**Background**

Infant schools want to teach sequencing without tablets. They need a screenless coding floor robot: a child enters a string of commands on the robot itself, starts it, and watches it drive them out on a printed floor mat. We are a small maker of classroom toys. We assemble and test in-house. We buy from print bureaus, machine and sheet-metal shops, toolmakers, plastics and rubber moulders, die cutters, board assemblers and catalogue suppliers.

**Goals**

- Commands: forward, back, left, right, wait, clear and play.
- Forward and back move one 150 mm mat square in 7 s at most. Left and right turn 90 degrees in 2.5 s at most.
- After five squares in a row it is no more than 20 mm off its line.
- Three hours' driving on a charge, at 3.5 W from a 3.7 V nominal supply.
- A light press registers without tipping the robot.

**Constraints**

- 3,000 a year. Factory cost up to 25 euros, with tooling spread over three years.
- Over everything: no longer than a mat square, 85 mm wide and 65 mm high. Up to 350 g.
- It drives over mat edges of 2 mm.
- A child may lean on the middle of the roof with 100 N, or push a key with 30 N.
- A fall from a 700 mm table must not loosen the battery.
- Small outside parts withstand the 90 N toy pull test. Nothing poked in from outside may reach the battery's terminals.
- It charges from the schools' micro USB leads, 5 V and 1 A. The plug's shell is 6.85 x 1.8 mm and 5.4 mm long, and must enter 3.5 mm. Its grip is 10.6 x 8.5 mm. A plug may be forced with 50 N. The charge state shows with the plug in.
- Rooms reach 40 °C.
- A school technician can change the battery with a screwdriver.

---

**What the mat and the child ask**

The mat sets the distance, the turn and the longest body. The child sets the loads: 100 N on the roof is up to 50 N a wheel, about 17 times the robot's own weight of 3 N in all. Light presses matter as much, because a robot this light tips easily.

**Fitting drive and battery into the width**

Three hours at 3.5 W is 10.5 Wh. One 18650 cell of 3,000 mAh holds 3.7 x 3 = 11.1 Wh, which leaves only 5 percent for ageing. So the robot has one of 3,500 mAh, which is the same size and holds 3.7 x 3.5 = 12.95 Wh. Sleeved, it is 68 mm long.

Laid over the motors it would make the robot too tall: the cans reach 37 mm, the cell adds 18.6, and board, roof and lamps add 11.6, which is 67 mm against 65. Laid lengthwise behind the motors it would need nearly the whole 150 mm and leave no bay for leads. So it lies across the body behind the motors. The tray's walls are its end stops, with about 0.7 mm at each end, and this sets the width at 75 mm.

The two motors lie back to back with 2 mm between them. Their shafts are 8 mm off centre and lie at the bottom. The other way up, a 28 mm can on an axle 15 mm high would reach below the mat.

**Making every square the same length**

A plain DC gearmotor run by time follows its voltage. From 4.2 to 3.5 V that is 17 percent, or 25 mm a square. Encoders would cure it, but add two sensors and their leads. The cost aim decides for geared steppers of the 28BYJ-48 pattern, which move in counted steps.

With a 32:1 gearbox a turn is 2,048 half steps. The 30 mm tyre stretches to 30.5 mm on its hub, so a square is 3,206 half steps. At 15 rpm the motor runs at 512 Hz, under the 600 Hz at which it starts without a ramp.

Climbing a 2 mm edge asks 1.1 N x 15.25 mm x 0.5 = 8.4 mN m a wheel. With drag I estimate 11, still to be tested. The motor gives 12 at full speed and 22 at a crawl.

**Staying level under a finger**

The centre of mass is 5 mm behind mid-length and the axle 10 mm ahead of it. The weight therefore holds the tail down with 2.94 N x 15 mm = 44 N mm. The forward key is 34.7 mm ahead of the axle and lifts the tail at 1.27 N; its switch closes at 1 N. With the axle at mid-length, and the drives' weight moved back with it, the tail would lift at about 0.5 N, before the switch closes.

A single rear castor would leave the play and clear keys outside the support triangle, and about 5 N would tip the robot sideways. Two 12 mm steel balls at x = ±19 mm put the middles of both keys inside. They run in acetal cups and look out through 11.1 mm holes, too small to let them drop.

Harder presses on the front keys bring the nose down on two skids moulded into the tray, 2.2 mm off the mat. The body dips by 2.6 degrees and both tyres stay down.

**Keeping a leaning hand out of the gearbox**

A wheel carried only by the motor's shaft would put 50 N into the gearbox. Instead the hub's 9 mm nave runs greased in a sleeve of the motor bracket, which reaches 1 mm beyond the tyre's middle. Between the lead-ins the mean pressure is 50 / (9 x 6.8) = 0.8 MPa. The bracket is also a housing round the tyre, which keeps the leads off it. Ribs under the roof and on the tray overlap the housing's open edge, so that a wire pushed up beside the tyre ends in a blind room. Two screws, before and behind the tyre, hold it down with 25 N each.

**Keys that take a thumb**

Each hollow cap sits on a tactile switch's soft stem. The contact closes at 0.3 mm, and at 0.7 mm the cap lands on the switch's case, which takes the rest. The board hangs under the roof on eight screws, a pair near each row of keys. A 100 N push on the back key puts about 50 N on each screw beside it. A flange under the roof keeps the caps captive.

**Charging through the mouth**

A face shows the child which way is forward. It needs a mouth and the charger needs a hole, so they share one. The socket stands on a small upright board, with its mouth 1.7 mm behind the wall's outer face. With a flat wall the plug could enter its full 3.5 mm with only 0.1 mm to spare at its grip. The shell has 0.15 mm of play and the board up to 0.27 mm in its rails, so the face is sunk by 0.5 mm round the mouth, over 14.2 x 9.6 mm. That leaves 0.6 mm to spare, and a wall 1 mm thick, or just under 0.8 mm along the sunk face's lower edge, above the charge lamps. A black shroud fits round the socket's lips with 0.1 mm a side, and covers the cell's terminals on the board. Charge lamps 7 mm below the socket glow through a wall thinned to 1.1 mm, clear of the plug's grip.

The charger is set to 0.6 A and loses about 1.5 V x 0.6 A = 0.9 W. The shroud's lower wall is open over 16 mm there, to keep ABS off the warm copper. A full charge takes more than 3.5 / 0.6 = 5.8 hours.

**Moulds for nine thousand robots**

Printing needs no tools, but at some four hours a shell it would take 12,000 machine hours a year for shells alone. Spread over 9,000 robots, moulds suit the cost aim. Body, keys, brackets, holder and shroud are ABS. Hubs and ball cups are acetal, because they slide. The tyres are pressed natural rubber.

To save tools, one bracket serves both sides and one mould makes the wait, clear and play keys in three colours. The shell's walls and the tray's floor are 2 mm, the body's sides have 1 degree of draft, and most ribs are 1.35 mm. Only the shell and the bracket need slides.

Bought parts are the steppers, balls, cell pack, switches, lamps and their spacers, connectors, toy eyes, screws and nuts.

**Leads, assembly and service**

Two motor leads, the cell's lead, a power pair and the rocker's pair all end in keyed plugs. The cell's lead runs between kerbs on the tray's floor. The motor leads and the power pair are long enough for the shell to lie on its roof beside the tray, and coil into the bays behind and before the motors.

Eyes, keys, main board and rocker go into the shell. Balls, cups, cell, holder, the two drives and the charger go into the tray, all from above. The leads are plugged in, and three screws from below close the case through hollow towers. The cell comes out after those three screws, the holder's three and one plug.

**Check against the brief**

*Commands and speed:* met. Seven keys; a square takes 6.3 s of the 7 allowed and a quarter turn 1.9 s of 2.5.

*Straightness:* to be tested, and the main risk. On a 58 mm track, tyres that differ by 0.1 mm in diameter drift about 16 mm in five squares. Moulded tyres can differ by more than the 0.12 mm that the limit allows, so they must be paired by size, or each robot's step rates trimmed.

*Running time and power:* to be tested. 12.95 / 3.5 gives 3.7 h with a new cell, which leaves nearly a fifth for ageing; a cell that has lost more falls short. One of 3,000 mAh would cost less and charge sooner, but gives 3.2 h when new and would soon fall short.

*Light press:* to be tested. The forward key has only 0.27 N to spare, under 0.2 N at its front tip, and that rests on an estimated mass and balance. The switch's tolerance can use it up, so its highest closing force has to be agreed with the supplier.

*Size:* met at 138 x 75 x 55.4 mm over eyes, rocker and lamps, against 150 x 85 x 65. The rear corners swing 83 mm from the axle's middle, so a turning robot sweeps about 8 mm over its square's edge.

*Mass:* about 300 g by estimate; to be weighed.

*Mat edge:* the skids clear it by 0.2 mm; the torque is to be tested, and so is the tyres' grip, which needs a friction of about 0.57 at the edge.

*Leaning and thumb loads:* the wheel bearings are lightly stressed: 0.8 MPa, where ABS yields at about 40. The roof, pierced by seven key holes, and the board and its screws under a pushed key are to be tested.

*Fall, eye pull and forced plug:* to be tested. The eyes have barbed stems with lock washers, and a rib of the shell backs the charger board. The keys, lamps, tyres and snap-in rocker must stand the 90 N pull as well.

*Battery terminals:* to be tested. As drawn, the shroud leaves gaps of 0.3 mm at most behind the mouth; play can widen them, but to no more than 0.3 + 0.42 = 0.72 mm. The wheel housing and the shell's wall are about 1 mm apart, and without the ribs that overlap the housing's edge a thin wire pushed up beside a tyre could pass there. With all parts centred, the widest slit beside these ribs is 0.1 mm of play, 0.32 mm for their draft and 0.12 mm for the housing's, 0.54 mm in all. The shell's play of 0.15 mm and the bracket's of 0.2 mm can open it to 0.89 mm. A thin wire may still enter it, but comes to it only round a right angle. If one reaches a terminal, the slit has to be narrowed before release.

*Charging lead and lamps:* to be tested. The plug's grip has 0.6 mm to spare, against 0.15 + 0.27 = 0.42 mm for the play of the shell and the charger board together. The glow through the wall has to be seen, and the 1 mm wall round the mouth, with its thinner line above the charge lamps, has to stand the forced plug.

*40 °C room:* the temperature is to be tested at the charger chip and at the cell, which usually may not be charged above 45 °C.

*Battery change:* met, with six screws and one plug.

*Cost:* not costed; quotes for parts, moulds and assembly have to be set against the 25 euros. Steppers without encoders, shared moulds and catalogue parts serve it.

design.py (build123d, millimetres) builds the pieces and their assembly, and ends with product, the parts list, where each made piece names the folder of its shop programs. Its other words: bodies: what moves as one, the first standing still; joins: how the copies of a body hold; joints: a tree, each at 0 in the pose drawn; holds_by: the pair that keeps a setting, or hand, or load; flexible: thin and springy; stops: copies that meet at the end of a range; rolls: how it runs on the floor; cables: drawn only; order: each copy with the way it comes from, and how far; show: about six seconds of the product at work; along: threaded on before the wire is fixed; yearly: how many are made in a year; spec: the ratings, loads, sizes and flows of such a product; drives: what moves each axis. Part 1 of 2:

FILE: design.py
"""Screenless coding floor robot. The face looks towards -y, +x is the robot's left, the floor is z = 0."""

from math import cos, radians, sin, tan

from build123d import *


# Body
WIDTH, LENGTH, CORNER = 75, 130, 3
BOTTOM = 3  # ground clearance
SEAM, ROOF = BOTTOM + 8, BOTTOM + 50
WALL, DRAFT, RIB_DRAFT = 2, 1, 0.5
FLOOR, CEILING = BOTTOM + WALL, ROOF - WALL
ROOF_EDGE, BOTTOM_EDGE, SEAM_BEVEL = 0.5, 2, 0.3
SKIRT, LIP, LIP_HIGH, LIP_PLAY = 1.3, 1.35, 3, 0.15  # stepped joint at the seam
PLAY, FIT, LASH = 0.1, 0.2, 0.4  # room a side in one hole, between parts that meet at several places, and at the end of a stack
RIB, ROOT, LEAD_IN = 1.35, 0.5, 0.3  # ribs, inside radii and lead-ins
LEAN, RIB_LEAN = tan(radians(DRAFT)), tan(radians(RIB_DRAFT))

# Face
EYE_X, EYE_Z, EYE_D = 18.4, 38.2, 12
IRIS_HIGH, PUPIL_D, EYE_HIGH = 1.8, 9.6, 4.8
STEM_D, STEM_LONG, BARB, EYE_WASHER_D, EYE_WASHER_T = 4.2, 8, 0.3, 10, 0.8
MOUTH_W, MOUTH_H, MOUTH_TOP, MOUTH_CORNER = 12.6, 6, 29.2, 0.8
MUZZLE_W, MUZZLE_H, MUZZLE_DEEP, MUZZLE_CORNER = 14.2, 9.6, 0.5, 2  # the face is sunk here, for the grip of a charging plug

# Keys and lamps
CROSS_Y, CROSS_ARM = -23.2, 21.5
REAR_KEY_X, REAR_KEY_Y = 18.3, 40.8
KEY_PROUD, KEY_EDGE, KEY_CROWN = 2.2, 0.9, 28
OBLONG_W, OBLONG_L, OBLONG_CORNER = 10.2, 6, 1.3  # its ends are arcs about its middle
ARROW_W, ARROW_BACK, ARROW_TIP, ARROW_CORNER, ARROW_NOSE = 12.6, 2.9, 4.7, 1.3, 2.2  # the triangle before it is rounded
KEY_WALL, FLANGE_W, FLANGE_T = 1.05, 1, 1
KEY_UNDER = CEILING - LASH - FLANGE_T  # the roof never holds a key down on its switch
LAMP_X, LAMP_Y, LAMP_D = 13.5, -55, 5
LAMP_HIGH, LAMP_FLANGE, LAMP_PITCH, SPACER_HIGH = 7, 1, 2.54, 3  # standard cylindrical 5 mm lamp on its spacer
ARROWS = {"forward": (0, CROSS_Y - CROSS_ARM, 180), "back": (0, CROSS_Y + CROSS_ARM, 0),
          "left": (CROSS_ARM, CROSS_Y, -90), "right": (-CROSS_ARM, CROSS_Y, 90)}
OBLONGS = {"wait": (0, CROSS_Y, 0), "clear": (-REAR_KEY_X, REAR_KEY_Y, 0), "play": (REAR_KEY_X, REAR_KEY_Y, 0)}
KEYS = ARROWS | OBLONGS
LAMPS = [(LAMP_X, LAMP_Y), (-LAMP_X, LAMP_Y)]

# Thread-forming screws of 2.5 and their bosses
SCREW_D, SCREW_LONG, BOARD_SCREW_LONG = 2.5, 8, 7
PILOT_D, CLEAR_D, BOSS_D, BOSS_FLOOR = 2, 2.9, 5.6, 1.5
SOCKET_D, SOCKET_DEEP, EAR_D = BOSS_D + 2 * FIT, 1, 8.6  # each ear sits over its boss
TOWER_X, TOWER_Y, TOWER_SEAT, TOWER_D = 28, 55.5, 43, 9.6
TOWER_BORE, TOWER_LEAN = 5.9, tan(radians(0.6))  # too narrow for a child's finger
TOWERS = [(TOWER_X, -TOWER_Y), (-TOWER_X, -TOWER_Y), (0, TOWER_Y)]  # the rear one stands between the ball cups
LOW_BOSS_TOP = 12

# Drive: the sizes of the 28BYJ-48 geared stepper
CAN_D, CAN_LONG, SHAFT_OFFSET, MOTOR_EARS, MOTOR_EAR_W, MOTOR_EAR_T = 28, 19, 8, 35, 7, 0.8
SPIGOT_D, SPIGOT_HIGH, SHAFT_D, SHAFT_FLATS, SHAFT_OUT, FLATS_LONG = 9, 1.5, 5, 3, 10, 6
COVER_W, COVER_OUT, COVER_LONG = 14.6, 17, 16.5
MOTOR_FACE = 20
# Wheels. The axle lies a little ahead of the middle, so that the weight behind it holds the tail down until a front key has closed
WHEEL_D, WHEEL_W, TRACK, WHEEL_ROOM = 30, 8, 58, 1.3
AXLE, AXLE_Y = WHEEL_D / 2, -10
RIM_D, RIDGE_HIGH, RIDGE_W, HUB_WALL, WEB_AT, NAVE_D, NAVE_IN, NAVE_OUT = 24.4, 0.8, 2, 1.6, 1.4, 9, 6.5, 5
BORE_END, CRUSH_D, CRUSH_PITCH, HUB_PRESS = 1.5, 0.8, 2, 0.2
HUB_HOLES, HUB_HOLE_D, HUB_HOLE_R = 6, 3, 7.6
TREADS, TREAD_W, TREAD_DEEP, TREAD_LONG, TYRE_EDGE, TYRE_STRETCH = 24, 1, 0.5, 3, 0.8, 0.6
SLOT_LONG, SLOT_CORNER = 27, 1.5
# Motor bracket with its wheel housing, measured from the shaft on the motor's face
HOUSING_W, HOUSING_TOP, HOUSING_CORNER, HOUSING_WALL, HOUSING_DEEP = 42.6, 16.6, 8, 1.8, 14
SLEEVE_D, SLEEVE_END = 12.8, TRACK / 2 - MOTOR_FACE + WEB_AT - LASH
PAD_D, PAD_HIGH, NUT_AF, NUT_SEAT, M3_CLEAR = 8.8, 3.6, 5.5, 1.6, 3.4  # ISO 10511 M3
FOOT_X, FOOT_LONG, FOOT_HOLE, FOOT_CORNER = 27.5, 12, 7.5, 3
LUG_X, LUG_W, LUG_HIGH = 16.5, 3, 1.6
KEEPER_X, KEEPER_Y, KEEPER_W, KEEPER_LONG = 17.2, 14.5, 4, 19.5
FOOT_UNDER = LOW_BOSS_TOP - SOCKET_DEEP - AXLE
CURTAIN_X = 31  # the shell's curtain over each housing, behind the housing's open edge
FOOT_BOSSES = [(side * (MOTOR_FACE + FOOT_HOLE), AXLE_Y + end * FOOT_X) for side in (1, -1) for end in (-1, 1)]

# Two balls under the tail and two skids under the nose: every key lies between them and the tyres
BALL_X, BALL_Y, BALL_D, BALL_PLAY, BALL_MOUTH, BALL_THROAT = 19, 53, 12, 0.15, 11.1, 12.6
BALLS = [(BALL_X, BALL_Y), (-BALL_X, BALL_Y)]
CUP_WALL, CUP_EARS, CUP_ANGLE, CUP_UNDER = 1.5, 11, 22, FLOOR + LASH
CUPS = [Location((side * BALL_X, BALL_Y, CUP_UNDER), side * CUP_ANGLE) for side in (1, -1)]
CUP_BOSSES = [tuple((cup * Pos(x, 0, 0)).position)[:2] for cup in CUPS for x in (CUP_EARS, -CUP_EARS)]
SKID_X, SKID_Y, SKID_R = 20, -58, 12
SKID_GAP = 2.2  # the skids pass over a mat's edge of 2
SKIDS = [(side * SKID_X, SKID_Y, SKID_GAP + SKID_R) for side in (1, -1)]

# Sleeved 18650 pack and its holder
CELL_D, CELL_LONG, CELL_Y, CELL_Z = 18.6, 68, 34, 15
STRIP_LONG, STRIP_T, STRIP_ANGLE, STRIP_ARC = 46, 1.6, 24, 40
SADDLE_X, SADDLE_W, SADDLE_TOP = 20, 19, 11
FOAM_LONG, FOAM_W, FOAM_T, FOAM_CORNER, FOAM_SQUEEZED = 40, 10, 4, 1, 2.7
HOLDER_LONG, HOLDER_WALL, HOLDER_CORNER, HOLDER_REACH, HOLDER_EAR_X = 69, 1.8, 3.5, 14.5, 29.7
HOLDER_ROOF = CELL_D / 2 + FOAM_SQUEEZED
HOLDER_EARS = [(0, -HOLDER_REACH), (HOLDER_EAR_X, HOLDER_REACH), (-HOLDER_EAR_X, HOLDER_REACH)]
HOLDER_BOSSES = [(x, CELL_Y + y) for x, y in HOLDER_EARS]

# Wires, and the kerbs that guide the cell's lead along the floor
COIL_WIRE, POWER_WIRE = 1, 1.2
CELL_LEAD_X, CELL_LEAD_W, KERB_PITCH, KERB_LONG, KERB_HIGH = 5.5, 4.2, 16, 6, 2.5

# Main board
BOARD_T, BOARD_TOP = 1.6, 45.4
BOARD_UNDER = BOARD_TOP - BOARD_T
BOARD_X, BOARD_FRONT, BOARD_REAR, TONGUE_X, TONGUE_FRONT, NOTCH_X, BOARD_CORNER = 28, -50, 47, 15.8, -58.5, 2.5, 1
# A pair of screws stands at each row of keys, so that a press hardly bends the board
BOARD_ROWS = [(9.5, CROSS_Y - CROSS_ARM), (13, CROSS_Y), (9.5, CROSS_Y + CROSS_ARM), (REAR_KEY_X, 33)]
BOARD_HOLE_D, BOARD_HOLES = 2.7, [(side * x, y) for x, y in BOARD_ROWS for side in (1, -1)]
TACT_W, TACT_BODY, TACT_HIGH, TACT_STEM, TACT_COLLAR = 6, 3.5, 8.5, 3.5, 4.4  # 6 x 6 x 8.5 tactile switch
TACT_CLOSES, TACT_GIVES = 0.3, 1  # its silicone stem gives on after the contact has closed
KEY_TRAVEL = round(KEY_UNDER - BOARD_TOP - TACT_BODY, 1)  # then the cap lands on the switch's case, which takes the rest of the force
KEY_HOLLOW = BOARD_TOP + TACT_HIGH - KEY_UNDER
XH_PITCH, XH_HIGH, XH_MATED, XH_PIN = 2.5, 7, 9.8, 0.64  # JST XH
XH_HOLE, LAMP_HOLE, USB_PIN_HOLE, USB_LEG_HOLE = {2: 1, 3: 0.95, 5: 0.95}, 0.9, 0.44, 1.35
MAIN_SOCKETS = {"left motor": (5, 13.5, 23, 0), "right motor": (5, -13.5, 23, 0), "power": (2, 0, -34, 0), "rocker": (2, 11, 30.5, 0)}  # poles, x, y, angle

# Charger board, upright behind the mouth and measured from its socket
USB_W, USB_H, USB_LONG = 7.5, 2.5, 5.4  # micro USB B receptacle, for a plug of 6.85 x 1.8
USB_FLARE, USB_LIP = 0.25, 0.5  # the lips of its mouth flare to 8 across, and the shroud goes on over them
USB_Z, USB_FACE = MOUTH_TOP - 2, -63  # the plug's 5.4 long shell enters by its full 3.5
USB_PINS = [(0.65 * (k - 2), 0.22 - k % 2) for k in range(5)]
USB_LEGS = [(-3.575, 0), (3.575, 0)]
CHARGER_W, CHARGER_ABOVE, CHARGER_BELOW = 32, 6, 20
CHARGER_BACK = USB_FACE + USB_LONG + BOARD_T
CHARGER_SOCKETS = {"cell": (3, 6, -9, 0), "output": (2, -6.5, -9, 0)}
CHARGE_LAMP_X, CHARGE_LAMP_Y, WINDOW_W, WINDOW_H = 1.8, -7, 8, 3.4  # below the grip of a micro USB plug, 10.6 x 8.5
SHROUD_W, SHROUD_BELOW, SHROUD_WALL, SHROUD_RAMP = 28.8, 11.7, 1.2, 3.2
RELIEF_W, RELIEF_DRAFT = 16, 5  # the shroud's lower wall is open above the charger chip
RECESS_WALL, GLOW_WALL = 1.5, 1.1  # the front wall before the shroud, and where the charge lamps shine through it
RAIL_GRIP, RAIL_WALL, RAIL_TOP, RAIL_STAY = 1.4, 1.9, 31, 10
FORK_DEEP, FORK_T, FORK_PRONG, FORK_RAMP = 5, 1.6, 4.5, 3

# KCD11 rocker switch in the rear wall
ROCKER_X, ROCKER_Z, ROCKER_W, ROCKER_H, ROCKER_DEEP, ROCKER_TABS, TAB_LONG, ROCKER_SWING = -18, 30, 13.4, 8.8, 11, 7, 5, 24


def wall_plane(way, x, z):
    """The outside of the front (-1) or rear (+1) wall at x and z: its normal points outward, its y upward."""
    return Plane((x, way * (LENGTH / 2 - (z - SEAM) * LEAN), z), x_dir=(-way, 0, 0), z_dir=(0, way, LEAN))


def motor_plane(side):
    """The face of the left (+1) or right (-1) motor: its normal is the wheel's axis, its y points up."""
    return Plane((side * MOTOR_FACE, AXLE_Y, AXLE), x_dir=(0, side, 0), z_dir=(side, 0, 0))


FACE, REAR = wall_plane(-1, 0, EYE_Z), wall_plane(1, ROCKER_X, ROCKER_Z)
CHARGER = Plane((0, CHARGER_BACK, USB_Z), x_dir=(1, 0, 0), z_dir=(0, -1, 0))


def socket_place(poles, x, y, angle):
    """A socket on the underside of a board, in the board's coordinates."""
    return Location((x, y, 0), angle) * Rotation(0, 180, 0)


def socket_pins(poles, x, y, angle):
    """The pins of that socket, from pin 1 on."""
    return [(socket_place(poles, x, y, angle) * Pos(XH_PITCH * (k - (poles - 1) / 2), 0, 0)).position for k in range(poles)]


def body_outline(inset, z):
    """The plan of the body, inset from the seam's outline, at height z."""
    with BuildSketch(Plane.XY.offset(z)) as plan:
        RectangleRounded(WIDTH - 2 * inset, LENGTH - 2 * inset, max(CORNER - inset, 1.5))
    return plan.sketch


def arrow_outline(grow=0):
    with BuildSketch() as plan:
        Polygon((-ARROW_W / 2, -ARROW_BACK), (ARROW_W / 2, -ARROW_BACK), (0, ARROW_TIP), align=None)
        fillet(plan.vertices().sort_by(Axis.Y)[-1], ARROW_NOSE)
        fillet(plan.vertices().group_by(Axis.Y)[0], ARROW_CORNER)
        if grow:
            offset(amount=grow)
    return plan.sketch


def oblong_outline(grow=0):
    with BuildSketch() as plan:
        Circle(OBLONG_W / 2 + grow)
        Rectangle(2 * OBLONG_W, OBLONG_L + 2 * grow, mode=Mode.INTERSECT)
        fillet([v for v in plan.vertices() if abs(v.Y) > 1], OBLONG_CORNER + grow)
    return plan.sketch


def mouth_outline():
    with BuildSketch(Plane.XZ) as face:
        with Locations((0, MOUTH_TOP)):
            Ellipse(MOUTH_W / 2, MOUTH_H)
            Rectangle(2 * MOUTH_W, 2 * MOUTH_H, align=(Align.CENTER, Align.MIN), mode=Mode.SUBTRACT)
        fillet(face.vertices().group_by(Axis.Y)[-1], MOUTH_CORNER)
    return face.sketch


def muzzle_outline():
    with BuildSketch() as plan:
        RectangleRounded(MUZZLE_W, MUZZLE_H, MUZZLE_CORNER)
    return plan.sketch


def usb_outline(grow=0):
    with BuildSketch() as plan:
        Rectangle(USB_W + 2 * grow, USB_H + 2 * grow)
        chamfer(plan.vertices().group_by(Axis.Y)[0], 0.9 + grow / 2)
    return plan.sketch


def drafted(plan, high, angle=DRAFT):
    """A plan on z = 0, raised with its sides leaning in."""
    with BuildPart() as block:
        extrude(plan, high)
        draft(block.faces().sort_by(Axis.Z)[1:-1], Plane.XY, angle)
    return block.part


def boss(high, root):
    """A drafted screw boss on z = 0, with its pilot hole running down to root."""
    r, top, foot = PILOT_D / 2, BOSS_D / 2, BOSS_D / 2 + high * RIB_LEAN
    with BuildPart() as post:
        with BuildSketch(Plane.XZ) as section:
            Polygon((r - (high - root) * RIB_LEAN, root), (foot + ROOT, root), (foot + ROOT, 0), (foot, 0), (top, high - LEAD_IN), (top - LEAD_IN, high),
                    (r + LEAD_IN, high), (r, high - LEAD_IN), align=None)
            fillet(section.vertices().sort_by_distance((foot, 0, 0))[0], ROOT - PLAY)
        revolve(axis=Axis.Z)
    return post.part


def ear_hole():
    """The hole of an ear whose underside is z = 0: a socket with a lead-in for the boss, and clearance for the screw."""
    with BuildPart() as hole:
        with BuildSketch(Plane.XZ):
            Polygon((0, 0), (SOCKET_D / 2 + LEAD_IN, 0), (SOCKET_D / 2, LEAD_IN), (SOCKET_D / 2, SOCKET_DEEP), (CLEAR_D / 2, SOCKET_DEEP),
                    (CLEAR_D / 2, SOCKET_DEEP + WALL + 0.5), (0, SOCKET_DEEP + WALL + 0.5), align=None)
        revolve(axis=Axis.Z)
    return hole.part


UP = (Align.CENTER, Align.CENTER, Align.MIN)
DOWN = (Align.CENTER, Align.CENTER, Align.MAX)


def shell_room():
    # The hollow of the shell, with its rebate, a recess for the charger's shroud, and a deeper one before the charge lamps
    with BuildPart() as room:
        extrude(body_outline(WALL, SEAM), CEILING - SEAM, taper=DRAFT)
        fillet(room.edges().group_by(Axis.Z)[-1], ROOT)
        extrude(body_outline(SKIRT, SEAM), LIP_HIGH + 2 * PLAY, taper=DRAFT)
        for wall, wide, top in ((RECESS_WALL, SHROUD_W, CHARGER_ABOVE - SHROUD_RAMP), (GLOW_WALL, WINDOW_W, CHARGE_LAMP_Y)):
            high = USB_Z + top + WINDOW_H / 2 - SEAM
            with BuildSketch(Plane.XY.offset(SEAM)):
                with Locations((0, wall - LENGTH / 2)):
                    Rectangle(wide + 2 * (LASH + high * LEAN), WALL, align=(Align.CENTER, Align.MIN))
            extrude(amount=high, taper=DRAFT)
    return room.part


def make_shell():
    with BuildPart() as shell:
        extrude(body_outline(0, SEAM), ROOF - SEAM, taper=DRAFT)
        fillet(shell.edges().group_by(Axis.Z)[-1], ROOF_EDGE)
        add(shell_room(), mode=Mode.SUBTRACT)

        # Bosses of the case screws, tied to the walls, and the bosses of the main board
        tie_low = TOWER_SEAT + 2 * SOCKET_DEEP
        with BuildSketch(Plane.XY.offset(CEILING)):
            for x, y in TOWERS:
                tie_x, tie_y = WIDTH / 2 - WALL - TOWER_X, LENGTH / 2 - WALL - TOWER_Y
                if x:
                    with Locations((x * (1 + (tie_x + PILOT_D) / 2 / TOWER_X), y)):
                        Rectangle(tie_x - PILOT_D, RIB)
                with Locations((x, y * (1 + (tie_y + PILOT_D) / 2 / TOWER_Y))):
                    Rectangle(RIB, tie_y - PILOT_D)
        extrude(amount=tie_low - CEILING, taper=RIB_DRAFT)
        for places, end in ((TOWERS, TOWER_SEAT), (BOARD_HOLES, BOARD_TOP)):
            with Locations([Location((x, y, CEILING), (180, 0, 0)) for x, y in places]):
                Cylinder(PILOT_D / 2, WALL - BOSS_FLOOR, align=DOWN, mode=Mode.SUBTRACT)
                add(boss(CEILING - end, BOSS_FLOOR - WALL))

        # Rib that keeps the charger board down in its rails; its ramped prong slides down behind the board, and backs it against the plug
        charger_top, fork_long = USB_Z + CHARGER_ABOVE, CHARGER_BACK + FORK_PRONG + LENGTH / 2 - WALL
        with BuildPart():
            with BuildSketch(Plane.XY.offset(CEILING)):
                with Locations((0, WALL - LENGTH / 2)):
                    Rectangle(FORK_T, fork_long, align=(Align.CENTER, Align.MIN))
            extrude(amount=charger_top - FORK_DEEP - CEILING, taper=RIB_DRAFT)
            with BuildSketch(Plane.YZ):
                with Locations((CHARGER_BACK + PLAY, charger_top)):
                    Polygon((-fork_long, LASH), (-fork_long, -FORK_DEEP), (FORK_RAMP, -FORK_DEEP), (LEAN, -1), (0, LASH), align=None)
            extrude(amount=FORK_T, both=True, mode=Mode.SUBTRACT)

        # Curtains that overlap the open edges of the wheel housings, so that no wire pushed up beside a tyre gets past them. Each hangs
        # down to its housing's top, and a rib at each end joins it to the side wall and runs down to the tray's lip
        curtain_end = HOUSING_W / 2 + HOUSING_WALL + PLAY + FORK_T / 2
        for side in (1, -1):
            with BuildPart():
                with BuildSketch(Plane.XY.offset(CEILING)):
                    with Locations((side * CURTAIN_X, AXLE_Y)):
                        Rectangle(RIB, 2 * curtain_end)
                extrude(amount=AXLE + HOUSING_TOP - HOUSING_CORNER + ROOT - CEILING, taper=RIB_DRAFT)
                with BuildSketch(Plane.XY.offset(CEILING)):
                    with Locations((side * (CURTAIN_X + WIDTH / 2 - SKIRT) / 2, AXLE_Y)):
                        with GridLocations(0, 2 * curtain_end, 1, 2):
                            Rectangle(WIDTH / 2 - SKIRT - CURTAIN_X, FORK_T)
                extrude(amount=SEAM + LIP_HIGH + LASH - CEILING, taper=RIB_DRAFT)
                extrude(motor_plane(side).location * housing_outline(HOUSING_WALL + FIT), HOUSING_DEEP, mode=Mode.SUBTRACT)

        # Key and lamp holes
        for places, outline in ((ARROWS, arrow_outline), (OBLONGS, oblong_outline)):
            for x, y, angle in places.values():
                with Locations(Location((x, y, CEILING), angle)):
                    add(drafted(outline(FIT), WALL), mode=Mode.SUBTRACT)
                    add(drafted(outline(FIT + LEAD_IN), 2 * LEAD_IN, 45), mode=Mode.SUBTRACT)
        with Locations([(x, y, CEILING) for x, y in LAMPS]):
            Cylinder(LAMP_D / 2 + FIT, WALL, align=UP, mode=Mode.SUBTRACT)
            Cone(LAMP_D / 2 + FIT + LEAD_IN, LAMP_D / 2 + FIT, LEAD_IN, align=UP, mode=Mode.SUBTRACT)

        # Mouth with the sunk face round it, and the holes for the eyes' stems
        with Locations(wall_plane(-1, 0, USB_Z).location * Pos(0, 0, -MUZZLE_DEEP)):
            add(drafted(muzzle_outline(), WALL, -3 * DRAFT), mode=Mode.SUBTRACT)
        extrude(Pos(0, -LENGTH / 2, 0) * mouth_outline(), 2 * WALL, dir=(0, 1, 0), mode=Mode.SUBTRACT)
        with Locations([FACE.location * Pos(x, 0, 0) for x in (EYE_X, -EYE_X)]):
            Cylinder(STEM_D / 2 + PLAY, WALL + 1, align=DOWN, mode=Mode.SUBTRACT)
            Cone(STEM_D / 2 + PLAY, STEM_D / 2 + PLAY + LEAD_IN, LEAD_IN, align=DOWN, mode=Mode.SUBTRACT)

        # Cut-out of the rocker switch
        with BuildSketch(Plane.XZ.offset(-LENGTH / 2)):
            with Locations((ROCKER_X, ROCKER_Z)):
                Rectangle(ROCKER_W + 2 * PLAY, ROCKER_H + 2 * PLAY)
        extrude(amount=2 * WALL, mode=Mode.SUBTRACT)
    return shell.part


def make_base():
    tray_wall = SKIRT + LIP_PLAY + LIP
    with BuildPart() as base:
        extrude(body_outline(0, SEAM), BOTTOM - SEAM, taper=DRAFT)
        fillet(base.edges().group_by(Axis.Z)[0], BOTTOM_EDGE)
        chamfer(base.edges().group_by(Axis.Z)[-1], SEAM_BEVEL)
        # Lip that locates the shell and stiffens the tray's sides
        extrude(body_outline(SKIRT + LIP_PLAY, SEAM), LIP_HIGH, taper=DRAFT)
        chamfer(base.edges().group_by(Axis.Z)[-1], LEAD_IN)
        with BuildPart(mode=Mode.SUBTRACT) as room:
            extrude(body_outline(tray_wall, SEAM + LIP_HIGH), FLOOR - SEAM - LIP_HIGH, taper=DRAFT)
            fillet(room.edges().group_by(Axis.Z)[0], ROOT)

        # Nose skids: a hard press on a front key sets the nose down on both, and both tyres stay on the mat
        with BuildPart():
            with Locations(SKIDS):
                Sphere(SKID_R)
            split(bisect_by=Plane.XY.offset(BOTTOM), keep=Keep.BOTTOM)

        # Wheel slots, and the seats that keep the balls in
        with BuildSketch(Plane.XY.offset(FLOOR + ROOT)):
            with Locations((TRACK / 2, AXLE_Y), (-TRACK / 2, AXLE_Y)):
                RectangleRounded(WHEEL_W + 2 * WHEEL_ROOM, SLOT_LONG, SLOT_CORNER)
        extrude(amount=-WALL - ROOT, taper=3 * DRAFT, mode=Mode.SUBTRACT)
        with Locations([(x, y, BOTTOM) for x, y in BALLS]):
            Cone(BALL_MOUTH / 2, BALL_THROAT / 2, WALL, align=UP, mode=Mode.SUBTRACT)

        # Hollow towers for the case screws
        tower_high, well_deep = TOWER_SEAT + SOCKET_DEEP - FLOOR, TOWER_SEAT - WALL - BOTTOM
        with Locations([(x, y, FLOOR) for x, y in TOWERS]):
            Cone(TOWER_D / 2, TOWER_D / 2 - tower_high * TOWER_LEAN, tower_high, align=UP)
        fillet(base.edges(Select.LAST).filter_by(GeomType.CIRCLE).group_by(Axis.Z)[0], ROOT)
        with Locations([(x, y, BOTTOM) for x, y in TOWERS]):
            Cone(TOWER_BORE / 2, TOWER_BORE / 2 - well_deep * TOWER_LEAN, well_deep, align=UP, mode=Mode.SUBTRACT)
        with Locations([Location((x, y, TOWER_SEAT + SOCKET_DEEP), (180, 0, 0)) for x, y in TOWERS]):
            add(ear_hole(), mode=Mode.SUBTRACT)

        # Bosses for the motor brackets, the ball cups and the cell holder
        for places, top in ((FOOT_BOSSES + CUP_BOSSES, LOW_BOSS_TOP), (HOLDER_BOSSES, CELL_Z + SOCKET_DEEP)):
            with Locations([(x, y, FLOOR) for x, y in places]):
                Cylinder(PILOT_D / 2, WALL - BOSS_FLOOR, align=DOWN, mode=Mode.SUBTRACT)
                add(boss(top - FLOOR, BOSS_FLOOR - WALL))

        # Saddles, stepped so that the pack's protection strip keeps it from turning; the tray's walls are its end stops
        with BuildPart() as saddles:
            with BuildSketch(Plane.XY.offset(FLOOR)):
                with Locations((SADDLE_X, CELL_Y), (-SADDLE_X, CELL_Y)):
                    Rectangle(RIB, SADDLE_W)
            extrude(amount=SADDLE_TOP - FLOOR, taper=RIB_DRAFT)
            with Locations((0, CELL_Y, CELL_Z)):
                add(make_cell(), mode=Mode.SUBTRACT)

        # Rails that hold the charger board and its shroud over their whole height, each with a stay behind it
        slot, rail_long = BOARD_T + SHROUD_WALL + 2 * PLAY, RAIL_GRIP + FIT + RAIL_WALL
        mid, back = CHARGER_BACK + PLAY - slot / 2, CHARGER_BACK + RAIL_WALL
        for side in (1, -1):
            with BuildPart() as rail:
                with BuildSketch(Plane.XY.offset(FLOOR)):
                    with Locations((side * (CHARGER_W / 2 - RAIL_GRIP + rail_long / 2), mid)):
                        Rectangle(rail_long, slot + 2 * RAIL_WALL)
                extrude(amount=RAIL_TOP - FLOOR, taper=RIB_DRAFT)
                with BuildPart() as stay:
                    with BuildSketch(Plane.XY.offset(FLOOR)):
                        with Locations((side * CHARGER_W / 2, mid)):
                            Rectangle(FORK_T, back + RAIL_STAY - mid, align=(Align.CENTER, Align.MIN))
                    extrude(amount=RAIL_TOP - FLOOR, taper=RIB_DRAFT)
                    split(bisect_by=Plane((0, back, RAIL_TOP - 2), z_dir=(0, RAIL_TOP - FLOOR, RAIL_STAY)), keep=Keep.BOTTOM)
                with BuildSketch(Plane.XY.offset(USB_Z - CHARGER_BELOW)):
                    with Locations((0, mid)):
                        Rectangle(CHARGER_W + 2 * FIT, slot)
                extrude(amount=RAIL_TOP, taper=-RIB_DRAFT, mode=Mode.SUBTRACT)
                with BuildSketch(Plane.XY.offset(RAIL_TOP - ROOT - FIT)):
                    with Locations((0, mid)):
                        Rectangle(CHARGER_W + 2 * FIT, slot)
                extrude(amount=1, taper=-45, mode=Mode.SUBTRACT)

        # Ribs before and behind each wheel housing, which overlap its open edge below the shell's curtains
        guard_in, guard_out = MOTOR_FACE + FOOT_LONG + LASH, WIDTH / 2 - WALL
        with BuildSketch(Plane.XY.offset(FLOOR)):
            with Locations((0, AXLE_Y)):
                with GridLocations(guard_in + guard_out, HOUSING_W + 2 * (HOUSING_WALL + FIT) + RIB, 2, 2):
                    Rectangle(guard_out - guard_in, RIB)
        extrude(amount=SEAM + LIP_HIGH - FLOOR, taper=RIB_DRAFT)

        # Kerbs that keep the cell's lead in its place along the floor
        with BuildSketch(Plane.XY.offset(FLOOR)):
            with Locations((CELL_LEAD_X, AXLE_Y)):
                with GridLocations(CELL_LEAD_W + RIB, KERB_PITCH, 2, 2):
                    Rectangle(RIB, KERB_LONG)
        extrude(amount=KERB_HIGH, taper=DRAFT)
    return base.part


def key_cap(outline):
    """A hollow cap on a flange whose underside is z = 0; the switch's stem bears under its crown, and its wall lands on the switch's case."""
    high = ROOF + KEY_PROUD - KEY_UNDER
    with BuildPart() as key:
        add(drafted(outline(), high + 1))
        with Locations((0, 0, high - KEY_CROWN)):
            Sphere(KEY_CROWN, rotation=(90, 0, -90), mode=Mode.INTERSECT)
        fillet(key.faces().sort_by(Axis.Z)[-1].outer_wire().edges(), KEY_EDGE)
        add(drafted(outline(FLANGE_W), FLANGE_T))
        fillet(key.faces().filter_by(Plane.XY).sort_by(Axis.Z)[1].inner_wires()[0].edges(), LEAD_IN)
        add(drafted(outline(-KEY_WALL), KEY_HOLLOW), mode=Mode.SUBTRACT)
        fillet(key.faces().filter_by(Plane.XY).sort_by(Axis.Z)[-1].edges(), LEAD_IN)
    return key.part


def make_arrow_key():
    return key_cap(arrow_outline)


def make_oblong_key():
    return key_cap(oblong_outline)


def housing_outline(grow=0, below=0):
    """The room round a wheel, seen along the axle; it reaches down to the tray's floor."""
    with BuildSketch() as plan:
        with Locations((0, HOUSING_TOP + grow)):
            Rectangle(HOUSING_W + 2 * grow, HOUSING_TOP + grow + AXLE - FLOOR + below, align=(Align.CENTER, Align.MAX))
        fillet(plan.vertices().group_by(Axis.Y)[-1], HOUSING_CORNER + grow)
    return plan.sketch


def make_bracket():
    # The motor's face lies on z = 0 with its shaft through the origin; y is up. The housing keeps the leads off the tyre.
    # It stands on the tray's floor, and is screwed down before and behind the tyre, in line with the wheel's load
    foot_t, bore = SOCKET_DEEP + WALL, SPIGOT_D / 2 + PLAY
    ears = [(x, SHAFT_OFFSET) for x in (MOTOR_EARS / 2, -MOTOR_EARS / 2)]
    with BuildPart() as bracket:
        add(drafted(housing_outline(HOUSING_WALL), HOUSING_DEEP, RIB_DRAFT))
        # Feet, which have their thickness at the screw
        with BuildPart() as feet:
            with BuildSketch():
                with Locations((0, FOOT_UNDER + foot_t / 2)):
                    Rectangle(2 * FOOT_X + EAR_D, foot_t + 2 * FOOT_HOLE * RIB_LEAN)
            extrude(amount=FOOT_LONG, taper=RIB_DRAFT)
            fillet(feet.faces().sort_by(Axis.Z)[-1].edges().filter_by(Axis.Y), FOOT_CORNER)
        with BuildPart(mode=Mode.SUBTRACT) as room:
            with Locations((0, 0, WALL)):
                add(drafted(housing_outline(below=WALL), HOUSING_DEEP, -RIB_DRAFT))
            fillet(room.edges().group_by(Axis.Z)[0], ROOT)
        with Locations([Location((x, FOOT_UNDER, FOOT_HOLE), (-90, 0, 0)) for x in (FOOT_X, -FOOT_X)]):
            add(ear_hole(), mode=Mode.SUBTRACT)
            Cylinder(SOCKET_D / 2 + LEAD_IN, 1, align=DOWN, mode=Mode.SUBTRACT)
        # Pads with pockets for the M3 nuts
        with BuildSketch(Plane.XY.offset(WALL)):
            with Locations(ears):
                Circle(PAD_D / 2)
        extrude(amount=PAD_HIGH - WALL, taper=DRAFT)
        with BuildSketch(Plane.XY.offset(NUT_SEAT)):
            with Locations(ears):
                RegularPolygon(NUT_AF / 2 + PLAY / 2, 6, major_radius=False)
        extrude(amount=PAD_HIGH, mode=Mode.SUBTRACT)
        with Locations([(x, y, PAD_HIGH) for x, y in ears]):
            Cylinder(M3_CLEAR / 2, PAD_HIGH, align=DOWN, mode=Mode.SUBTRACT)
            Cone(NUT_AF / 2, NUT_AF / 2 + LEAD_IN + PLAY, LEAD_IN + PLAY, align=DOWN, mode=Mode.SUBTRACT)
        # Lugs under the motor's ears, which clock it
        with BuildSketch():
            with Locations([(x, SHAFT_OFFSET - MOTOR_EAR_W / 2 - FIT) for x in (LUG_X, -LUG_X)]):
                Rectangle(LUG_W, WALL, align=(Align.CENTER, Align.MAX))
        extrude(amount=-LUG_HIGH, taper=10)
        # Keepers that hold the motor's lead against its can, one at each end so that the bracket serves both sides
        with BuildSketch():
            with Locations((KEEPER_X, KEEPER_Y), (-KEEPER_X, KEEPER_Y)):
                Rectangle(WALL, KEEPER_W)
        extrude(amount=-KEEPER_LONG, taper=RIB_DRAFT)
        # Wheel bearing: one bore seats the spigot of the 28BYJ-48, and carries the hub's nave to beyond the tyre's middle
        with BuildSketch(Plane.XZ) as sleeve:
            tip, mouth = SLEEVE_D / 2 - SLEEVE_END * RIB_LEAN, bore + SLEEVE_END * RIB_LEAN
            Polygon((bore, WALL), (SLEEVE_D / 2 + 2 * ROOT, WALL), (SLEEVE_D / 2, WALL + 2 * ROOT), (tip, SLEEVE_END), (bore, SLEEVE_END), align=None)
        revolve(axis=Axis.Z)
        Cone(bore, mouth, SLEEVE_END, align=UP, mode=Mode.SUBTRACT)
        Cone(bore + LEAD_IN, bore, LEAD_IN, align=UP, mode=Mode.SUBTRACT)
        with Locations((0, 0, SLEEVE_END)):
            Cone(bore, mouth + LEAD_IN, mouth + LEAD_IN - bore, align=DOWN, mode=Mode.SUBTRACT)
    return bracket.part


def make_hub():
    # The wheel's middle plane is z = 0, and the motor lies towards -z. The nave runs greased in the bracket's sleeve, which takes a
    # leaning hand's load off the motor's shaft; it ends close to the tray's wall, which keeps the wheel on
    rim, nave, half, web_out = RIM_D / 2, NAVE_D / 2, WHEEL_W / 2, WEB_AT + HUB_WALL
    step, slope = SHAFT_OUT - FLATS_LONG - (TRACK / 2 - MOTOR_FACE), half * LEAN
    with BuildPart() as hub:
        with BuildSketch(Plane.XZ) as section:
            Polygon((0, -NAVE_IN), (nave - LEAD_IN, -NAVE_IN), (nave, LEAD_IN - NAVE_IN), (nave + (NAVE_IN + WEB_AT) * RIB_LEAN, WEB_AT),
                    (rim - HUB_WALL - 2 * slope, WEB_AT), (rim - HUB_WALL, -half),
                    (rim - LEAD_IN - slope, -half), (rim - slope, LEAD_IN - half), (rim, -RIDGE_W / 2), (rim + RIDGE_HIGH, LEAD_IN - RIDGE_W / 2),
                    (rim + RIDGE_HIGH, RIDGE_W / 2 - LEAD_IN), (rim, RIDGE_W / 2), (rim - slope, half - LEAD_IN), (rim - LEAD_IN - slope, half),
                    (rim - HUB_WALL, half), (rim - HUB_WALL - slope, web_out), (nave, web_out), (nave - slope, NAVE_OUT), (0, NAVE_OUT), align=None)
            fillet([v for v in section.vertices() if min(abs(v.Y - WEB_AT), abs(v.Y - web_out)) < 0.01], ROOT)
        revolve(axis=Axis.Z)
        with PolarLocations(HUB_HOLE_R, HUB_HOLES):
            Cylinder(HUB_HOLE_D / 2, WHEEL_W, mode=Mode.SUBTRACT)
        # Bore for the two flats of the 28BYJ-48's shaft; it stops on their shoulder, and four crush ribs grip them
        with BuildPart(mode=Mode.SUBTRACT):
            with Locations((0, 0, step)):
                Cone(SHAFT_D / 2 + PLAY / 2, SHAFT_D / 2 + PLAY / 2 - (BORE_END - step) * RIB_LEAN, BORE_END - step, align=UP)
                Box(2 * SHAFT_D, SHAFT_FLATS + PLAY, BORE_END - step, align=UP, mode=Mode.INTERSECT)
            with Locations((0, 0, step + CRUSH_D)):
                with GridLocations(CRUSH_PITCH, SHAFT_FLATS - HUB_PRESS + CRUSH_D, 2, 2):
                    Cylinder(CRUSH_D / 2, WHEEL_W, align=UP, mode=Mode.SUBTRACT)
                    Cone(CRUSH_D / 4, CRUSH_D / 2, CRUSH_D, align=DOWN, mode=Mode.SUBTRACT)
        with Locations((0, 0, BORE_END)):
            Cone(SHAFT_D / 2 + PLAY, SHAFT_D / 2 + PLAY + slope, NAVE_OUT - BORE_END, align=UP, mode=Mode.SUBTRACT)
        with Locations((0, 0, -NAVE_IN)):
            Cylinder(SHAFT_D / 2 + PLAY, NAVE_IN + step, align=UP, mode=Mode.SUBTRACT)
            Cone(SHAFT_D / 2 + PLAY + LEAD_IN, SHAFT_D / 2 + PLAY, LEAD_IN, align=UP, mode=Mode.SUBTRACT)
    return hub.part


def make_tyre():
    # It is stretched over the hub's ridge; the treads of its two sides are staggered
    inner, outer, half = (RIM_D - TYRE_STRETCH) / 2, WHEEL_D / 2, WHEEL_W / 2
    with BuildPart() as tyre:
        with BuildSketch(Plane.XZ) as section:
            Polygon((inner, -half), (outer, -half), (outer, half), (inner, half), (inner, RIDGE_W / 2), (inner + RIDGE_HIGH, RIDGE_W / 2 - LEAD_IN),
                    (inner + RIDGE_HIGH, LEAD_IN - RIDGE_W / 2), (inner, -RIDGE_W / 2), align=None)
            fillet(section.vertices().group_by(Axis.X)[-1], TYRE_EDGE)
        revolve(axis=Axis.Z)
        for side, start in ((1, 0), (-1, 180 / TREADS)):
            with Locations((0, 0, side * half)):
                with PolarLocations(outer, TREADS, start):
                    Box(2 * TREAD_DEEP, TREAD_W, 2 * TREAD_LONG, mode=Mode.SUBTRACT)
    return tyre.part


def make_ball_cup():
    # Its flange, on z = 0, hangs clear of the tray's floor; the ball bears in its crown, and two caps sit on the tray's bosses
    inner, centre, seat = BALL_D / 2 + BALL_PLAY, BALL_D / 2 - BALL_PLAY - CUP_UNDER, LOW_BOSS_TOP - CUP_UNDER
    with BuildPart() as cup:
        with BuildSketch():
            SlotCenterToCenter(2 * CUP_EARS, EAR_D + 0.8)
            Circle(inner + CUP_WALL + 0.3)
        extrude(amount=CUP_WALL, taper=DRAFT)
        with Locations((0, 0, centre)):
            Sphere(inner + CUP_WALL, arc_size1=0, align=UP)
        with BuildSketch():
            Rectangle(2 * CUP_EARS, RIB)
        extrude(amount=seat - 1.5, taper=RIB_DRAFT)
        with GridLocations(2 * CUP_EARS, 0, 2, 1):
            Cone(EAR_D / 2 + 0.3, EAR_D / 2 + 0.3 - (seat + WALL) * LEAN, seat + WALL, align=UP)
            Cone(SOCKET_D / 2 + seat * LEAN, SOCKET_D / 2, seat, align=UP, mode=Mode.SUBTRACT)
            Cone(SOCKET_D / 2 + ROOT + PLAY, SOCKET_D / 2, ROOT + PLAY, align=UP, mode=Mode.SUBTRACT)
            Cylinder(CLEAR_D / 2, seat + WALL, align=UP, mode=Mode.SUBTRACT)
        with Locations((0, 0, centre)):
            Sphere(inner, arc_size1=0, align=UP, mode=Mode.SUBTRACT)
        Cone(inner + centre * LEAN, inner, centre, align=UP, mode=Mode.SUBTRACT)
    return cup.part


def holder_section(grow):
    """The room over the cell, grown all round, across the x axis."""
    with BuildSketch(Plane.YZ) as section:
        Trapezoid(CELL_D + 2 * (FIT + grow), HOLDER_ROOF + grow, 90 - DRAFT, align=(Align.CENTER, Align.MIN))
        fillet(section.vertices().group_by(Axis.Y)[-1], HOLDER_CORNER + grow)
    return section.sketch


def holder_blank(grow):
    """That room as a block with drafted ends."""
    with BuildPart() as blank:
        with BuildSketch():
            Rectangle(HOLDER_LONG, 2 * CELL_D)
        extrude(amount=CELL_D, taper=3 * DRAFT)
        extrude(holder_section(grow), HOLDER_LONG, both=True, mode=Mode.INTERSECT)
    return blank.part


def make_cell_holder():
    # A hood over the cell, whose axis is the x axis, with three ears; it touches the cell only through its foam pad
    with BuildPart() as holder:
        add(holder_blank(HOLDER_WALL))
        with BuildSketch():
            for x, y in HOLDER_EARS:
                with Locations((x, y)):
                    Circle(EAR_D / 2)
                with Locations((x, y / 2)):
                    Rectangle(EAR_D, HOLDER_REACH)
        extrude(amount=SOCKET_DEEP + WALL, taper=DRAFT)
        extrude(holder_section(0), HOLDER_LONG, both=True, mode=Mode.SUBTRACT)
        with Locations(HOLDER_EARS):
            add(ear_hole(), mode=Mode.SUBTRACT)
    return holder.part


def make_cell_pad():
    # Self-adhesive foam, squeezed by a third between the holder and the cell
    with BuildPart() as pad:
        with BuildSketch():
            RectangleRounded(FOAM_LONG, FOAM_W, FOAM_CORNER)
        extrude(amount=FOAM_T)
    return pad.part


def shroud_blank(inset=0):
    """The shroud's box, or the room in it, on the charger board's face; its top is a ramp."""
    with BuildPart() as blank:
        with BuildSketch():
            with Locations((0, (CHARGER_ABOVE - SHROUD_BELOW) / 2)):
                RectangleRounded(SHROUD_W - 2 * inset, CHARGER_ABOVE + SHROUD_BELOW - 2 * inset, SHROUD_WALL + ROOT - inset)
        extrude(amount=USB_LONG - inset, taper=DRAFT)
        split(bisect_by=Plane((0, CHARGER_ABOVE - SHROUD_RAMP, USB_LONG), z_dir=(0, 1, 1)).offset(-inset), keep=Keep.BOTTOM)
        if inset:
            fillet(blank.faces().sort_by(Axis.Z)[-1].edges(), ROOT - PLAY)
    return blank.part


def shroud_relief():
    """The opening in the shroud's lower wall, which keeps it off the warm copper round the charger chip."""
    with BuildSketch() as plan:
        with Locations((0, -SHROUD_BELOW)):
            Rectangle(RELIEF_W, 4 * SHROUD_WALL)
    return drafted(plan.sketch, USB_LONG - SHROUD_WALL, RELIEF_DRAFT)


def make_charger_shroud():
    # The black back of the mouth. It fits closely round the charging socket and covers the cell's terminals, so that nothing can be
    # poked in; its ramp leads the shell's rim past the socket, and its flanges slide in the rails with the board
    with BuildPart() as shroud:
        add(shroud_blank())
        with BuildSketch():
            with Locations((0, CHARGER_ABOVE - SHROUD_WALL - ROOT)):
                with GridLocations(CHARGER_W - 2 * SHROUD_WALL, 0, 2, 1):
                    RectangleRounded(2 * SHROUD_WALL, CHARGER_ABOVE + CHARGER_BELOW - 2 * (SHROUD_WALL + ROOT), ROOT, align=(Align.CENTER, Align.MAX))
        extrude(amount=SHROUD_WALL, taper=DRAFT)
        add(shroud_blank(SHROUD_WALL), mode=Mode.SUBTRACT)
        add(shroud_relief(), mode=Mode.SUBTRACT)
        with Locations((0, 0, USB_LONG - SHROUD_WALL)):
            add(drafted(usb_outline(USB_FLARE + PLAY + SHROUD_WALL * LEAN), SHROUD_WALL), mode=Mode.SUBTRACT)
            add(drafted(usb_outline(USB_FLARE + PLAY + LEAD_IN), 2 * LEAD_IN, 45), mode=Mode.SUBTRACT)
        # Window of the charge lamps, which glow through the thin white wall under the mouth
        with BuildSketch(Plane.XY.offset(USB_LONG - SHROUD_WALL)):
            with Locations((0, CHARGE_LAMP_Y)):
                SlotOverall(WINDOW_W, WINDOW_H)
        extrude(amount=SHROUD_WALL, taper=DRAFT, mode=Mode.SUBTRACT)
    return shroud.part


def main_board_corners():
    half = [(NOTCH_X, BOARD_FRONT), (NOTCH_X, TONGUE_FRONT), (TONGUE_X, TONGUE_FRONT), (TONGUE_X, BOARD_FRONT), (BOARD_X, BOARD_FRONT), (BOARD_X, BOARD_REAR)]
    return half + [(-x, y) for x, y in reversed(half)]


def charger_board_corners():
    return [(-CHARGER_W / 2, -CHARGER_BELOW), (CHARGER_W / 2, -CHARGER_BELOW), (CHARGER_W / 2, CHARGER_ABOVE), (-CHARGER_W / 2, CHARGER_ABOVE)]


def board_outline(corners):
    with BuildSketch() as plan:
        Polygon(*corners, align=None)
        fillet(plan.vertices(), BOARD_CORNER)
    return plan.sketch


def make_main_board():
    # Keys, lamps, controller, coil drivers and the boost converter
    with BuildPart() as board:
        extrude(board_outline(main_board_corners()), BOARD_T)
        with Locations(BOARD_HOLES):
            Hole(BOARD_HOLE_D / 2)
        with Locations(LAMPS):
            with GridLocations(0, LAMP_PITCH, 1, 2):
                Hole(LAMP_HOLE / 2)
        for socket in MAIN_SOCKETS.values():
            with Locations(socket_pins(*socket)):
                Hole(XH_HOLE[socket[0]] / 2)
    return board.part


def make_charger_board():
    # Micro USB socket, lithium charger, its two lamps and the cell's fuse
    with BuildPart() as board:
        extrude(board_outline(charger_board_corners()), BOARD_T)
        with Locations(USB_PINS):
            Hole(USB_PIN_HOLE / 2)
        with Locations(USB_LEGS):
            Hole(USB_LEG_HOLE / 2)
        for socket in CHARGER_SOCKETS.values():
            with Locations(socket_pins(*socket)):
                Hole(XH_HOLE[socket[0]] / 2)
    return board.part


# Bought parts


def make_stepper():
    # 28BYJ-48: the can with its ears, spigot and lead cover. Its face is z = 0, its shaft on the z axis
    with BuildPart() as motor:
        with Locations((0, SHAFT_OFFSET)):
            Cylinder(CAN_D / 2, CAN_LONG, align=DOWN)
        fillet(motor.edges().group_by(Axis.Z)[0], 1)
        with BuildSketch():
            with Locations((0, SHAFT_OFFSET)):
                SlotCenterToCenter(MOTOR_EARS, MOTOR_EAR_W)
                with GridLocations(MOTOR_EARS, 0, 2, 1):
                    Circle(4.2 / 2, mode=Mode.SUBTRACT)
        extrude(amount=-MOTOR_EAR_T)
        with Locations((0, SHAFT_OFFSET, -MOTOR_EAR_T)):
            Box(COVER_W, COVER_OUT, COVER_LONG, align=(Align.CENTER, Align.MIN, Align.MAX))
        Cylinder(SPIGOT_D / 2, SPIGOT_HIGH, align=UP)
        with Locations((0, 0, SPIGOT_HIGH)):
            Cylinder(SHAFT_D / 2 + 0.03, 6.5, align=DOWN, mode=Mode.SUBTRACT)
    return motor.part


def make_stepper_shaft():
    with BuildPart() as shaft:
        with Locations((0, 0, SHAFT_OUT)):
            Cylinder(SHAFT_D / 2, SHAFT_OUT + 5, align=DOWN)
            with GridLocations(0, SHAFT_FLATS + SHAFT_D, 1, 2):
                Box(SHAFT_D, SHAFT_D, FLATS_LONG, align=DOWN, mode=Mode.SUBTRACT)
        chamfer(shaft.edges().group_by(Axis.Z)[-1], LEAD_IN)
    return shaft.part


def make_ball():
    with BuildPart() as ball:
        Sphere(BALL_D / 2)
    return ball.part


def make_cell():
    # An 18650 cell along x, with its protection strip under the same sleeve
    with BuildPart() as cell:
        Cylinder(CELL_D / 2, CELL_LONG, rotation=(0, 90, 0))
        fillet(cell.edges().filter_by(GeomType.CIRCLE), 0.8)
        with BuildSketch(Plane.XY.rotated((STRIP_ANGLE - STRIP_ARC / 2, 0, 0))):
            Rectangle(STRIP_LONG, CELL_D / 2 + STRIP_T, align=(Align.CENTER, Align.MAX))
        revolve(axis=Axis.X, revolution_arc=STRIP_ARC)
    return cell.part


def make_eye_iris():
    """The tinted lens ring of a toy safety eye; its back is z = 0."""
    with BuildPart() as iris:
        with BuildSketch(Plane.XZ):
            with BuildLine():
                Polyline((PUPIL_D / 2, IRIS_HIGH), (STEM_D / 2, IRIS_HIGH), (STEM_D / 2, 0), (EYE_D / 2, 0))
                RadiusArc((EYE_D / 2, 0), (PUPIL_D / 2, IRIS_HIGH), -2.4)
            make_face()
        revolve(axis=Axis.Z)
    return iris.part


def make_eye_pupil():
    # The eye's domed stud, which stands proud of the lens ring
    r, rise, grip = STEM_D / 2, EYE_HIGH - IRIS_HIGH, -WALL - EYE_WASHER_T
    dome = (PUPIL_D**2 / 4 + rise**2) / (2 * rise)
    with BuildPart() as pupil:
        with BuildSketch(Plane.XZ):
            with BuildLine():
                barbs = [p for k in range(3) for p in ((r, grip - 1.5 * k), (r - BARB, grip - 1.5 * k - 1.4), (r - BARB, grip - 1.5 * k - 1.5))]
                Polyline((PUPIL_D / 2, IRIS_HIGH), (r, IRIS_HIGH), (r, 0.2 - WALL), (r - BARB, 0.2 - WALL), (r - BARB, grip), *barbs,
                         (r - 2 * BARB, -STEM_LONG), (0, -STEM_LONG), (0, EYE_HIGH))
                RadiusArc((0, EYE_HIGH), (PUPIL_D / 2, IRIS_HIGH), dome)
            make_face()
        revolve(axis=Axis.Z)
    return pupil.part


def make_eye_washer():
    # The eye's lock washer: six fingers spring over the stem's barbs
    with BuildPart() as washer:
        with BuildSketch():
            Circle(EYE_WASHER_D / 2)
            Circle(STEM_D / 2 - BARB, mode=Mode.SUBTRACT)
            with PolarLocations(STEM_D / 2, 6):
                Rectangle(3.8, 0.4, mode=Mode.SUBTRACT)
        extrude(amount=-EYE_WASHER_T)
    return washer.part


def make_lamp():
    """A flat-top 5 mm LED; the underside of its flange is z = 0."""
    with BuildPart() as lamp:
        Cylinder(LAMP_D / 2, LAMP_HIGH, align=UP)
        fillet(lamp.edges().group_by(Axis.Z)[-1], 0.3)
        Cylinder(5.8 / 2, LAMP_FLANGE, align=UP)
        with GridLocations(0, LAMP_PITCH, 1, 2):
            Box(0.6, 0.5, SPACER_HIGH + BOARD_T + 1, align=DOWN)  # legs
    return lamp.part


def make_lamp_spacer():
    with BuildPart() as spacer:
        Cylinder(LAMP_D / 2, SPACER_HIGH, align=UP)
        with GridLocations(0, LAMP_PITCH, 1, 2):
            Hole(LAMP_HOLE / 2)
    return spacer.part


def make_tact_switch():
    # The case of a 6 x 6 surface-mount tactile switch, on z = 0
    with BuildPart() as case:
        Box(TACT_W, TACT_W, TACT_BODY, align=UP)
        with GridLocations(0, 4.5, 1, 2):
            Box(9, 0.7, 0.3, align=UP)
        with Locations((0, 0, 1.5 - TACT_GIVES)):
            Cylinder(TACT_STEM / 2 + 0.04, TACT_BODY, align=UP, mode=Mode.SUBTRACT)
            Cylinder(TACT_COLLAR / 2 + 0.04, 1.5 + TACT_GIVES, align=UP, mode=Mode.SUBTRACT)
    return case.part


def make_tact_stem():
    # Its collar stops under the switch's cover. It is drawn stiff, and its give as room beneath it
    with BuildPart() as stem:
        with Locations((0, 0, 1.5)):
            Cylinder(TACT_COLLAR / 2, 1.5, align=UP)
            Cylinder(TACT_STEM / 2, TACT_BODY - 1, align=UP)
        with Locations((0, 0, TACT_HIGH)):
            Cone(TACT_STEM / 2, TACT_STEM / 2 - 0.2, TACT_HIGH - TACT_BODY - 0.5, align=DOWN)
    return stem.part


def make_usb_socket():
    # An upright micro USB B receptacle on z = 0, with flared lips and through legs
    with BuildPart() as socket:
        extrude(usb_outline(), USB_LONG)
        loft([Pos(0, 0, USB_LONG - USB_LIP) * usb_outline(), Pos(0, 0, USB_LONG) * usb_outline(USB_FLARE)], ruled=True)
        with BuildSketch(Plane.XY.offset(USB_LONG)) as mouth:
            Rectangle(6.9, 1.85)
            chamfer(mouth.vertices().group_by(Axis.Y)[0], 0.75)
            with Locations((0, 0.35)):
                Rectangle(5, 0.6, mode=Mode.SUBTRACT)
        extrude(amount=-3.5, mode=Mode.SUBTRACT)
        with Locations(USB_PINS):
            Box(0.25, 0.25, BOARD_T + 0.4, align=DOWN)
        with Locations(USB_LEGS):
            Box(0.3, 1, BOARD_T + 0.4, align=DOWN)
    return socket.part


def make_socket(poles):
    # A JST XH header on z = 0, with two key slots in one wall
    row = (poles - 1) * XH_PITCH
    with BuildPart() as header:
        with Locations((0, -0.5, 0)):
            Box(row + 4.9, 5.75, XH_HIGH, align=UP)
        with Locations((0, -0.5, 2)):
            Box(row + 3.2, 4.1, XH_HIGH, align=UP, mode=Mode.SUBTRACT)
        with Locations((0, 2, 3)):
            with GridLocations(row + 0.6, 0, 2, 1):
                Box(1.2, 2, XH_HIGH, align=UP, mode=Mode.SUBTRACT)
        with Locations((0, 0, -3.4)):
            with GridLocations(XH_PITCH, 0, poles, 1):
                Box(XH_PIN, XH_PIN, 9.6, align=UP)
    return header.part

def make_plug(poles):
    # The XH housing of a lead, where it sits in its header
    row = (poles - 1) * XH_PITCH
    with BuildPart() as plug:
        with Locations((0, -0.5, 2)):
            Box(row + 3.2, 4.1, XH_MATED - 2, align=UP)
        with Locations((0, -0.5, XH_MATED)):
            Box(row + 4.8, 4.1, 0.8, align=DOWN)
        with Locations((0, 1.5, 3.5)):
            with GridLocations(row + 0.6, 0, 2, 1):
                Box(1, 1.4, XH_MATED - 3.5, align=UP)
        with GridLocations(XH_PITCH, 0, poles, 1):
            Box(XH_PIN - 0.06, XH_PIN - 0.06, XH_HIGH, align=UP, mode=Mode.SUBTRACT)  # the contacts grip the pins
    return plug.part


def make_rocker_case():
    # The panel's face is z = 0. A sprung arm on each end catches behind the panel
    with BuildPart() as case:
        Box(15, 10.5, 1.5, align=UP)
        chamfer(case.edges().group_by(Axis.Z)[-1], 0.5)
        Box(ROCKER_W, ROCKER_H, ROCKER_DEEP, align=DOWN)
        with BuildSketch(Plane.XZ):
            Polygon((ROCKER_W / 2, -WALL - 0.06), (ROCKER_W / 2, -WALL - 3), (ROCKER_W / 2 + 0.5, -WALL - 0.06), align=None)
            mirror(about=Plane.YZ)
        extrude(amount=2, both=True)
        with Locations((0, 0, -0.3)):
            with GridLocations(ROCKER_W - 1.8, 0, 2, 1):
                Box(0.6, ROCKER_H, ROCKER_DEEP - 2, align=DOWN, mode=Mode.SUBTRACT)
            with GridLocations(ROCKER_W - 0.6, 0, 2, 1):
                Box(0.6, ROCKER_H, 0.3, align=DOWN, mode=Mode.SUBTRACT)
        with Locations((0, 0, -3)):
            Box(9.8, 6.6, 6, align=UP, mode=Mode.SUBTRACT)
        Cylinder(0.8, 7.8, rotation=(90, 0, 0), mode=Mode.SUBTRACT)
        with Locations((0, 0, -ROCKER_DEEP)):
            with GridLocations(ROCKER_TABS, 0, 2, 1):
                Box(0.5, 3.7, TAB_LONG, align=DOWN)
    return case.part


def make_rocker():
    # It pivots about the y axis; a wing of its underside meets the case at each end of its swing
    lean = radians(ROCKER_SWING / 2)
    wing = (3 - 3 * sin(lean)) / cos(lean)
    with BuildPart() as rocker:
        with BuildSketch(Plane.XZ):
            Circle(4.75)
            Polygon((-3, -wing), (3, -wing), (5, -1), (5, 3.6), (0, 2.8), (-5, 3.6), (-5, -1), align=None, mode=Mode.INTERSECT)
        extrude(amount=3.2, both=True)
        Cylinder(0.75, 7.6, rotation=(90, 0, 0))
    return rocker.part


def pan_screw(d, long, head_d, head_high, point, tip_d):
    # A cross-recessed pan-head screw; the head bears on z = 0
    with BuildPart() as screw:
        Cylinder(head_d / 2, head_high, align=UP)
        fillet(screw.edges().group_by(Axis.Z)[-1], 0.45 * head_high)
        Cylinder(d / 2, long - point, align=DOWN)
        with Locations((0, 0, point - long)):
            Cone(tip_d / 2, d / 2, point, align=DOWN)
        with Locations((0, 0, head_high)):
            Box(d, d / 4, 0.6 * head_high, align=DOWN, mode=Mode.SUBTRACT)
            Box(d / 4, d, 0.6 * head_high, align=DOWN, mode=Mode.SUBTRACT)
    return screw.part


def make_screw():
    return pan_screw(SCREW_D, SCREW_LONG, 4.75, 2.07, 2, 0.5)


def make_board_screw():
    return pan_screw(SCREW_D, BOARD_SCREW_LONG, 4.75, 2.07, 2, 0.5)


def make_motor_screw():
    return pan_screw(3, 8, 5.6, 2.4, 0.35, 2.3)


def make_nut():
    # A lock nut with a nylon ring in its collar
    with BuildPart() as nut:
        with BuildSketch():
            RegularPolygon(NUT_AF / 2, 6, major_radius=False)
        extrude(amount=2.4)
        with Locations((0, 0, 2.4)):
            Cone(5.2 / 2, 4.4 / 2, 1.6, align=UP)
        Hole(3 / 2)
    return nut.part


# Leads


def mouths(board, socket):
    """Where the wires leave the plug of a socket under that board, from pin 1 on."""
    return [(board * Pos(pin.X, pin.Y, -XH_MATED)).position for pin in socket_pins(*socket)]


def lead(d, colour, *stations):
    return {"d": d, "finish": f"{colour} plastic", "through": [["chassis", [round(v, 2) for v in at], list(way)] for at, way in stations]}


MAIN = Pos(0, 0, BOARD_UNDER)
RISE, FALL, AHEAD, ASTERN, LEFT, RIGHT = (0, 0, 1), (0, 0, -1), (0, -1, 0), (0, 1, 0), (1, 0, 0), (-1, 0, 0)
# The leads between tray and shell are long enough for the shell to lie on its roof beside the tray.
# Each motor's lead of 230 runs down behind its keeper, and hangs in a coil of two turns between the motors and the cell.
MOTOR_COIL = [((15.2, AXLE_Y + 3.2, 43.2), ASTERN), ((15.2, 0, 43.2), ASTERN), ((15.2, 5, 38.2), FALL),
              ((2.8, 5, 11), FALL), ((2.8, 8.6, 7.4), ASTERN), ((2.8, 12.2, 11), RISE),
              ((2.8, 18.5, 38), RISE), ((2.8, 14.9, 41.6), AHEAD), ((2.8, 11.3, 38), FALL),
              ((8.3, 11.3, 14), FALL), ((8.3, 14.9, 10.4), ASTERN), ((8.3, 18.5, 14), RISE),
              ((8.3, 18.5, 38), RISE), ((8.3, 14.9, 41.6), AHEAD), ((8.3, 11.3, 38), FALL),
              ((13.8, 11.3, 13), FALL), ((13.8, 16.1, 8.2), ASTERN), ((13.8, 20.9, 13), RISE)]
# The power pair of 145 lies in one turn between the charger and the motors.
POWER_COIL = [((-12, -41.5, 18.2), RIGHT), ((-18, -41, 24), RISE), ((-12, -40.5, 30), LEFT), ((12, -39, 30), LEFT), ((18, -38, 24), FALL),
              ((18, -36, 15), FALL), ((12, -34, 9), RIGHT), ((-12, -33, 9), RIGHT), ((-18, -33, 15), RISE), ((-12, -34, 21), LEFT), ((-7, -34, 21), LEFT)]
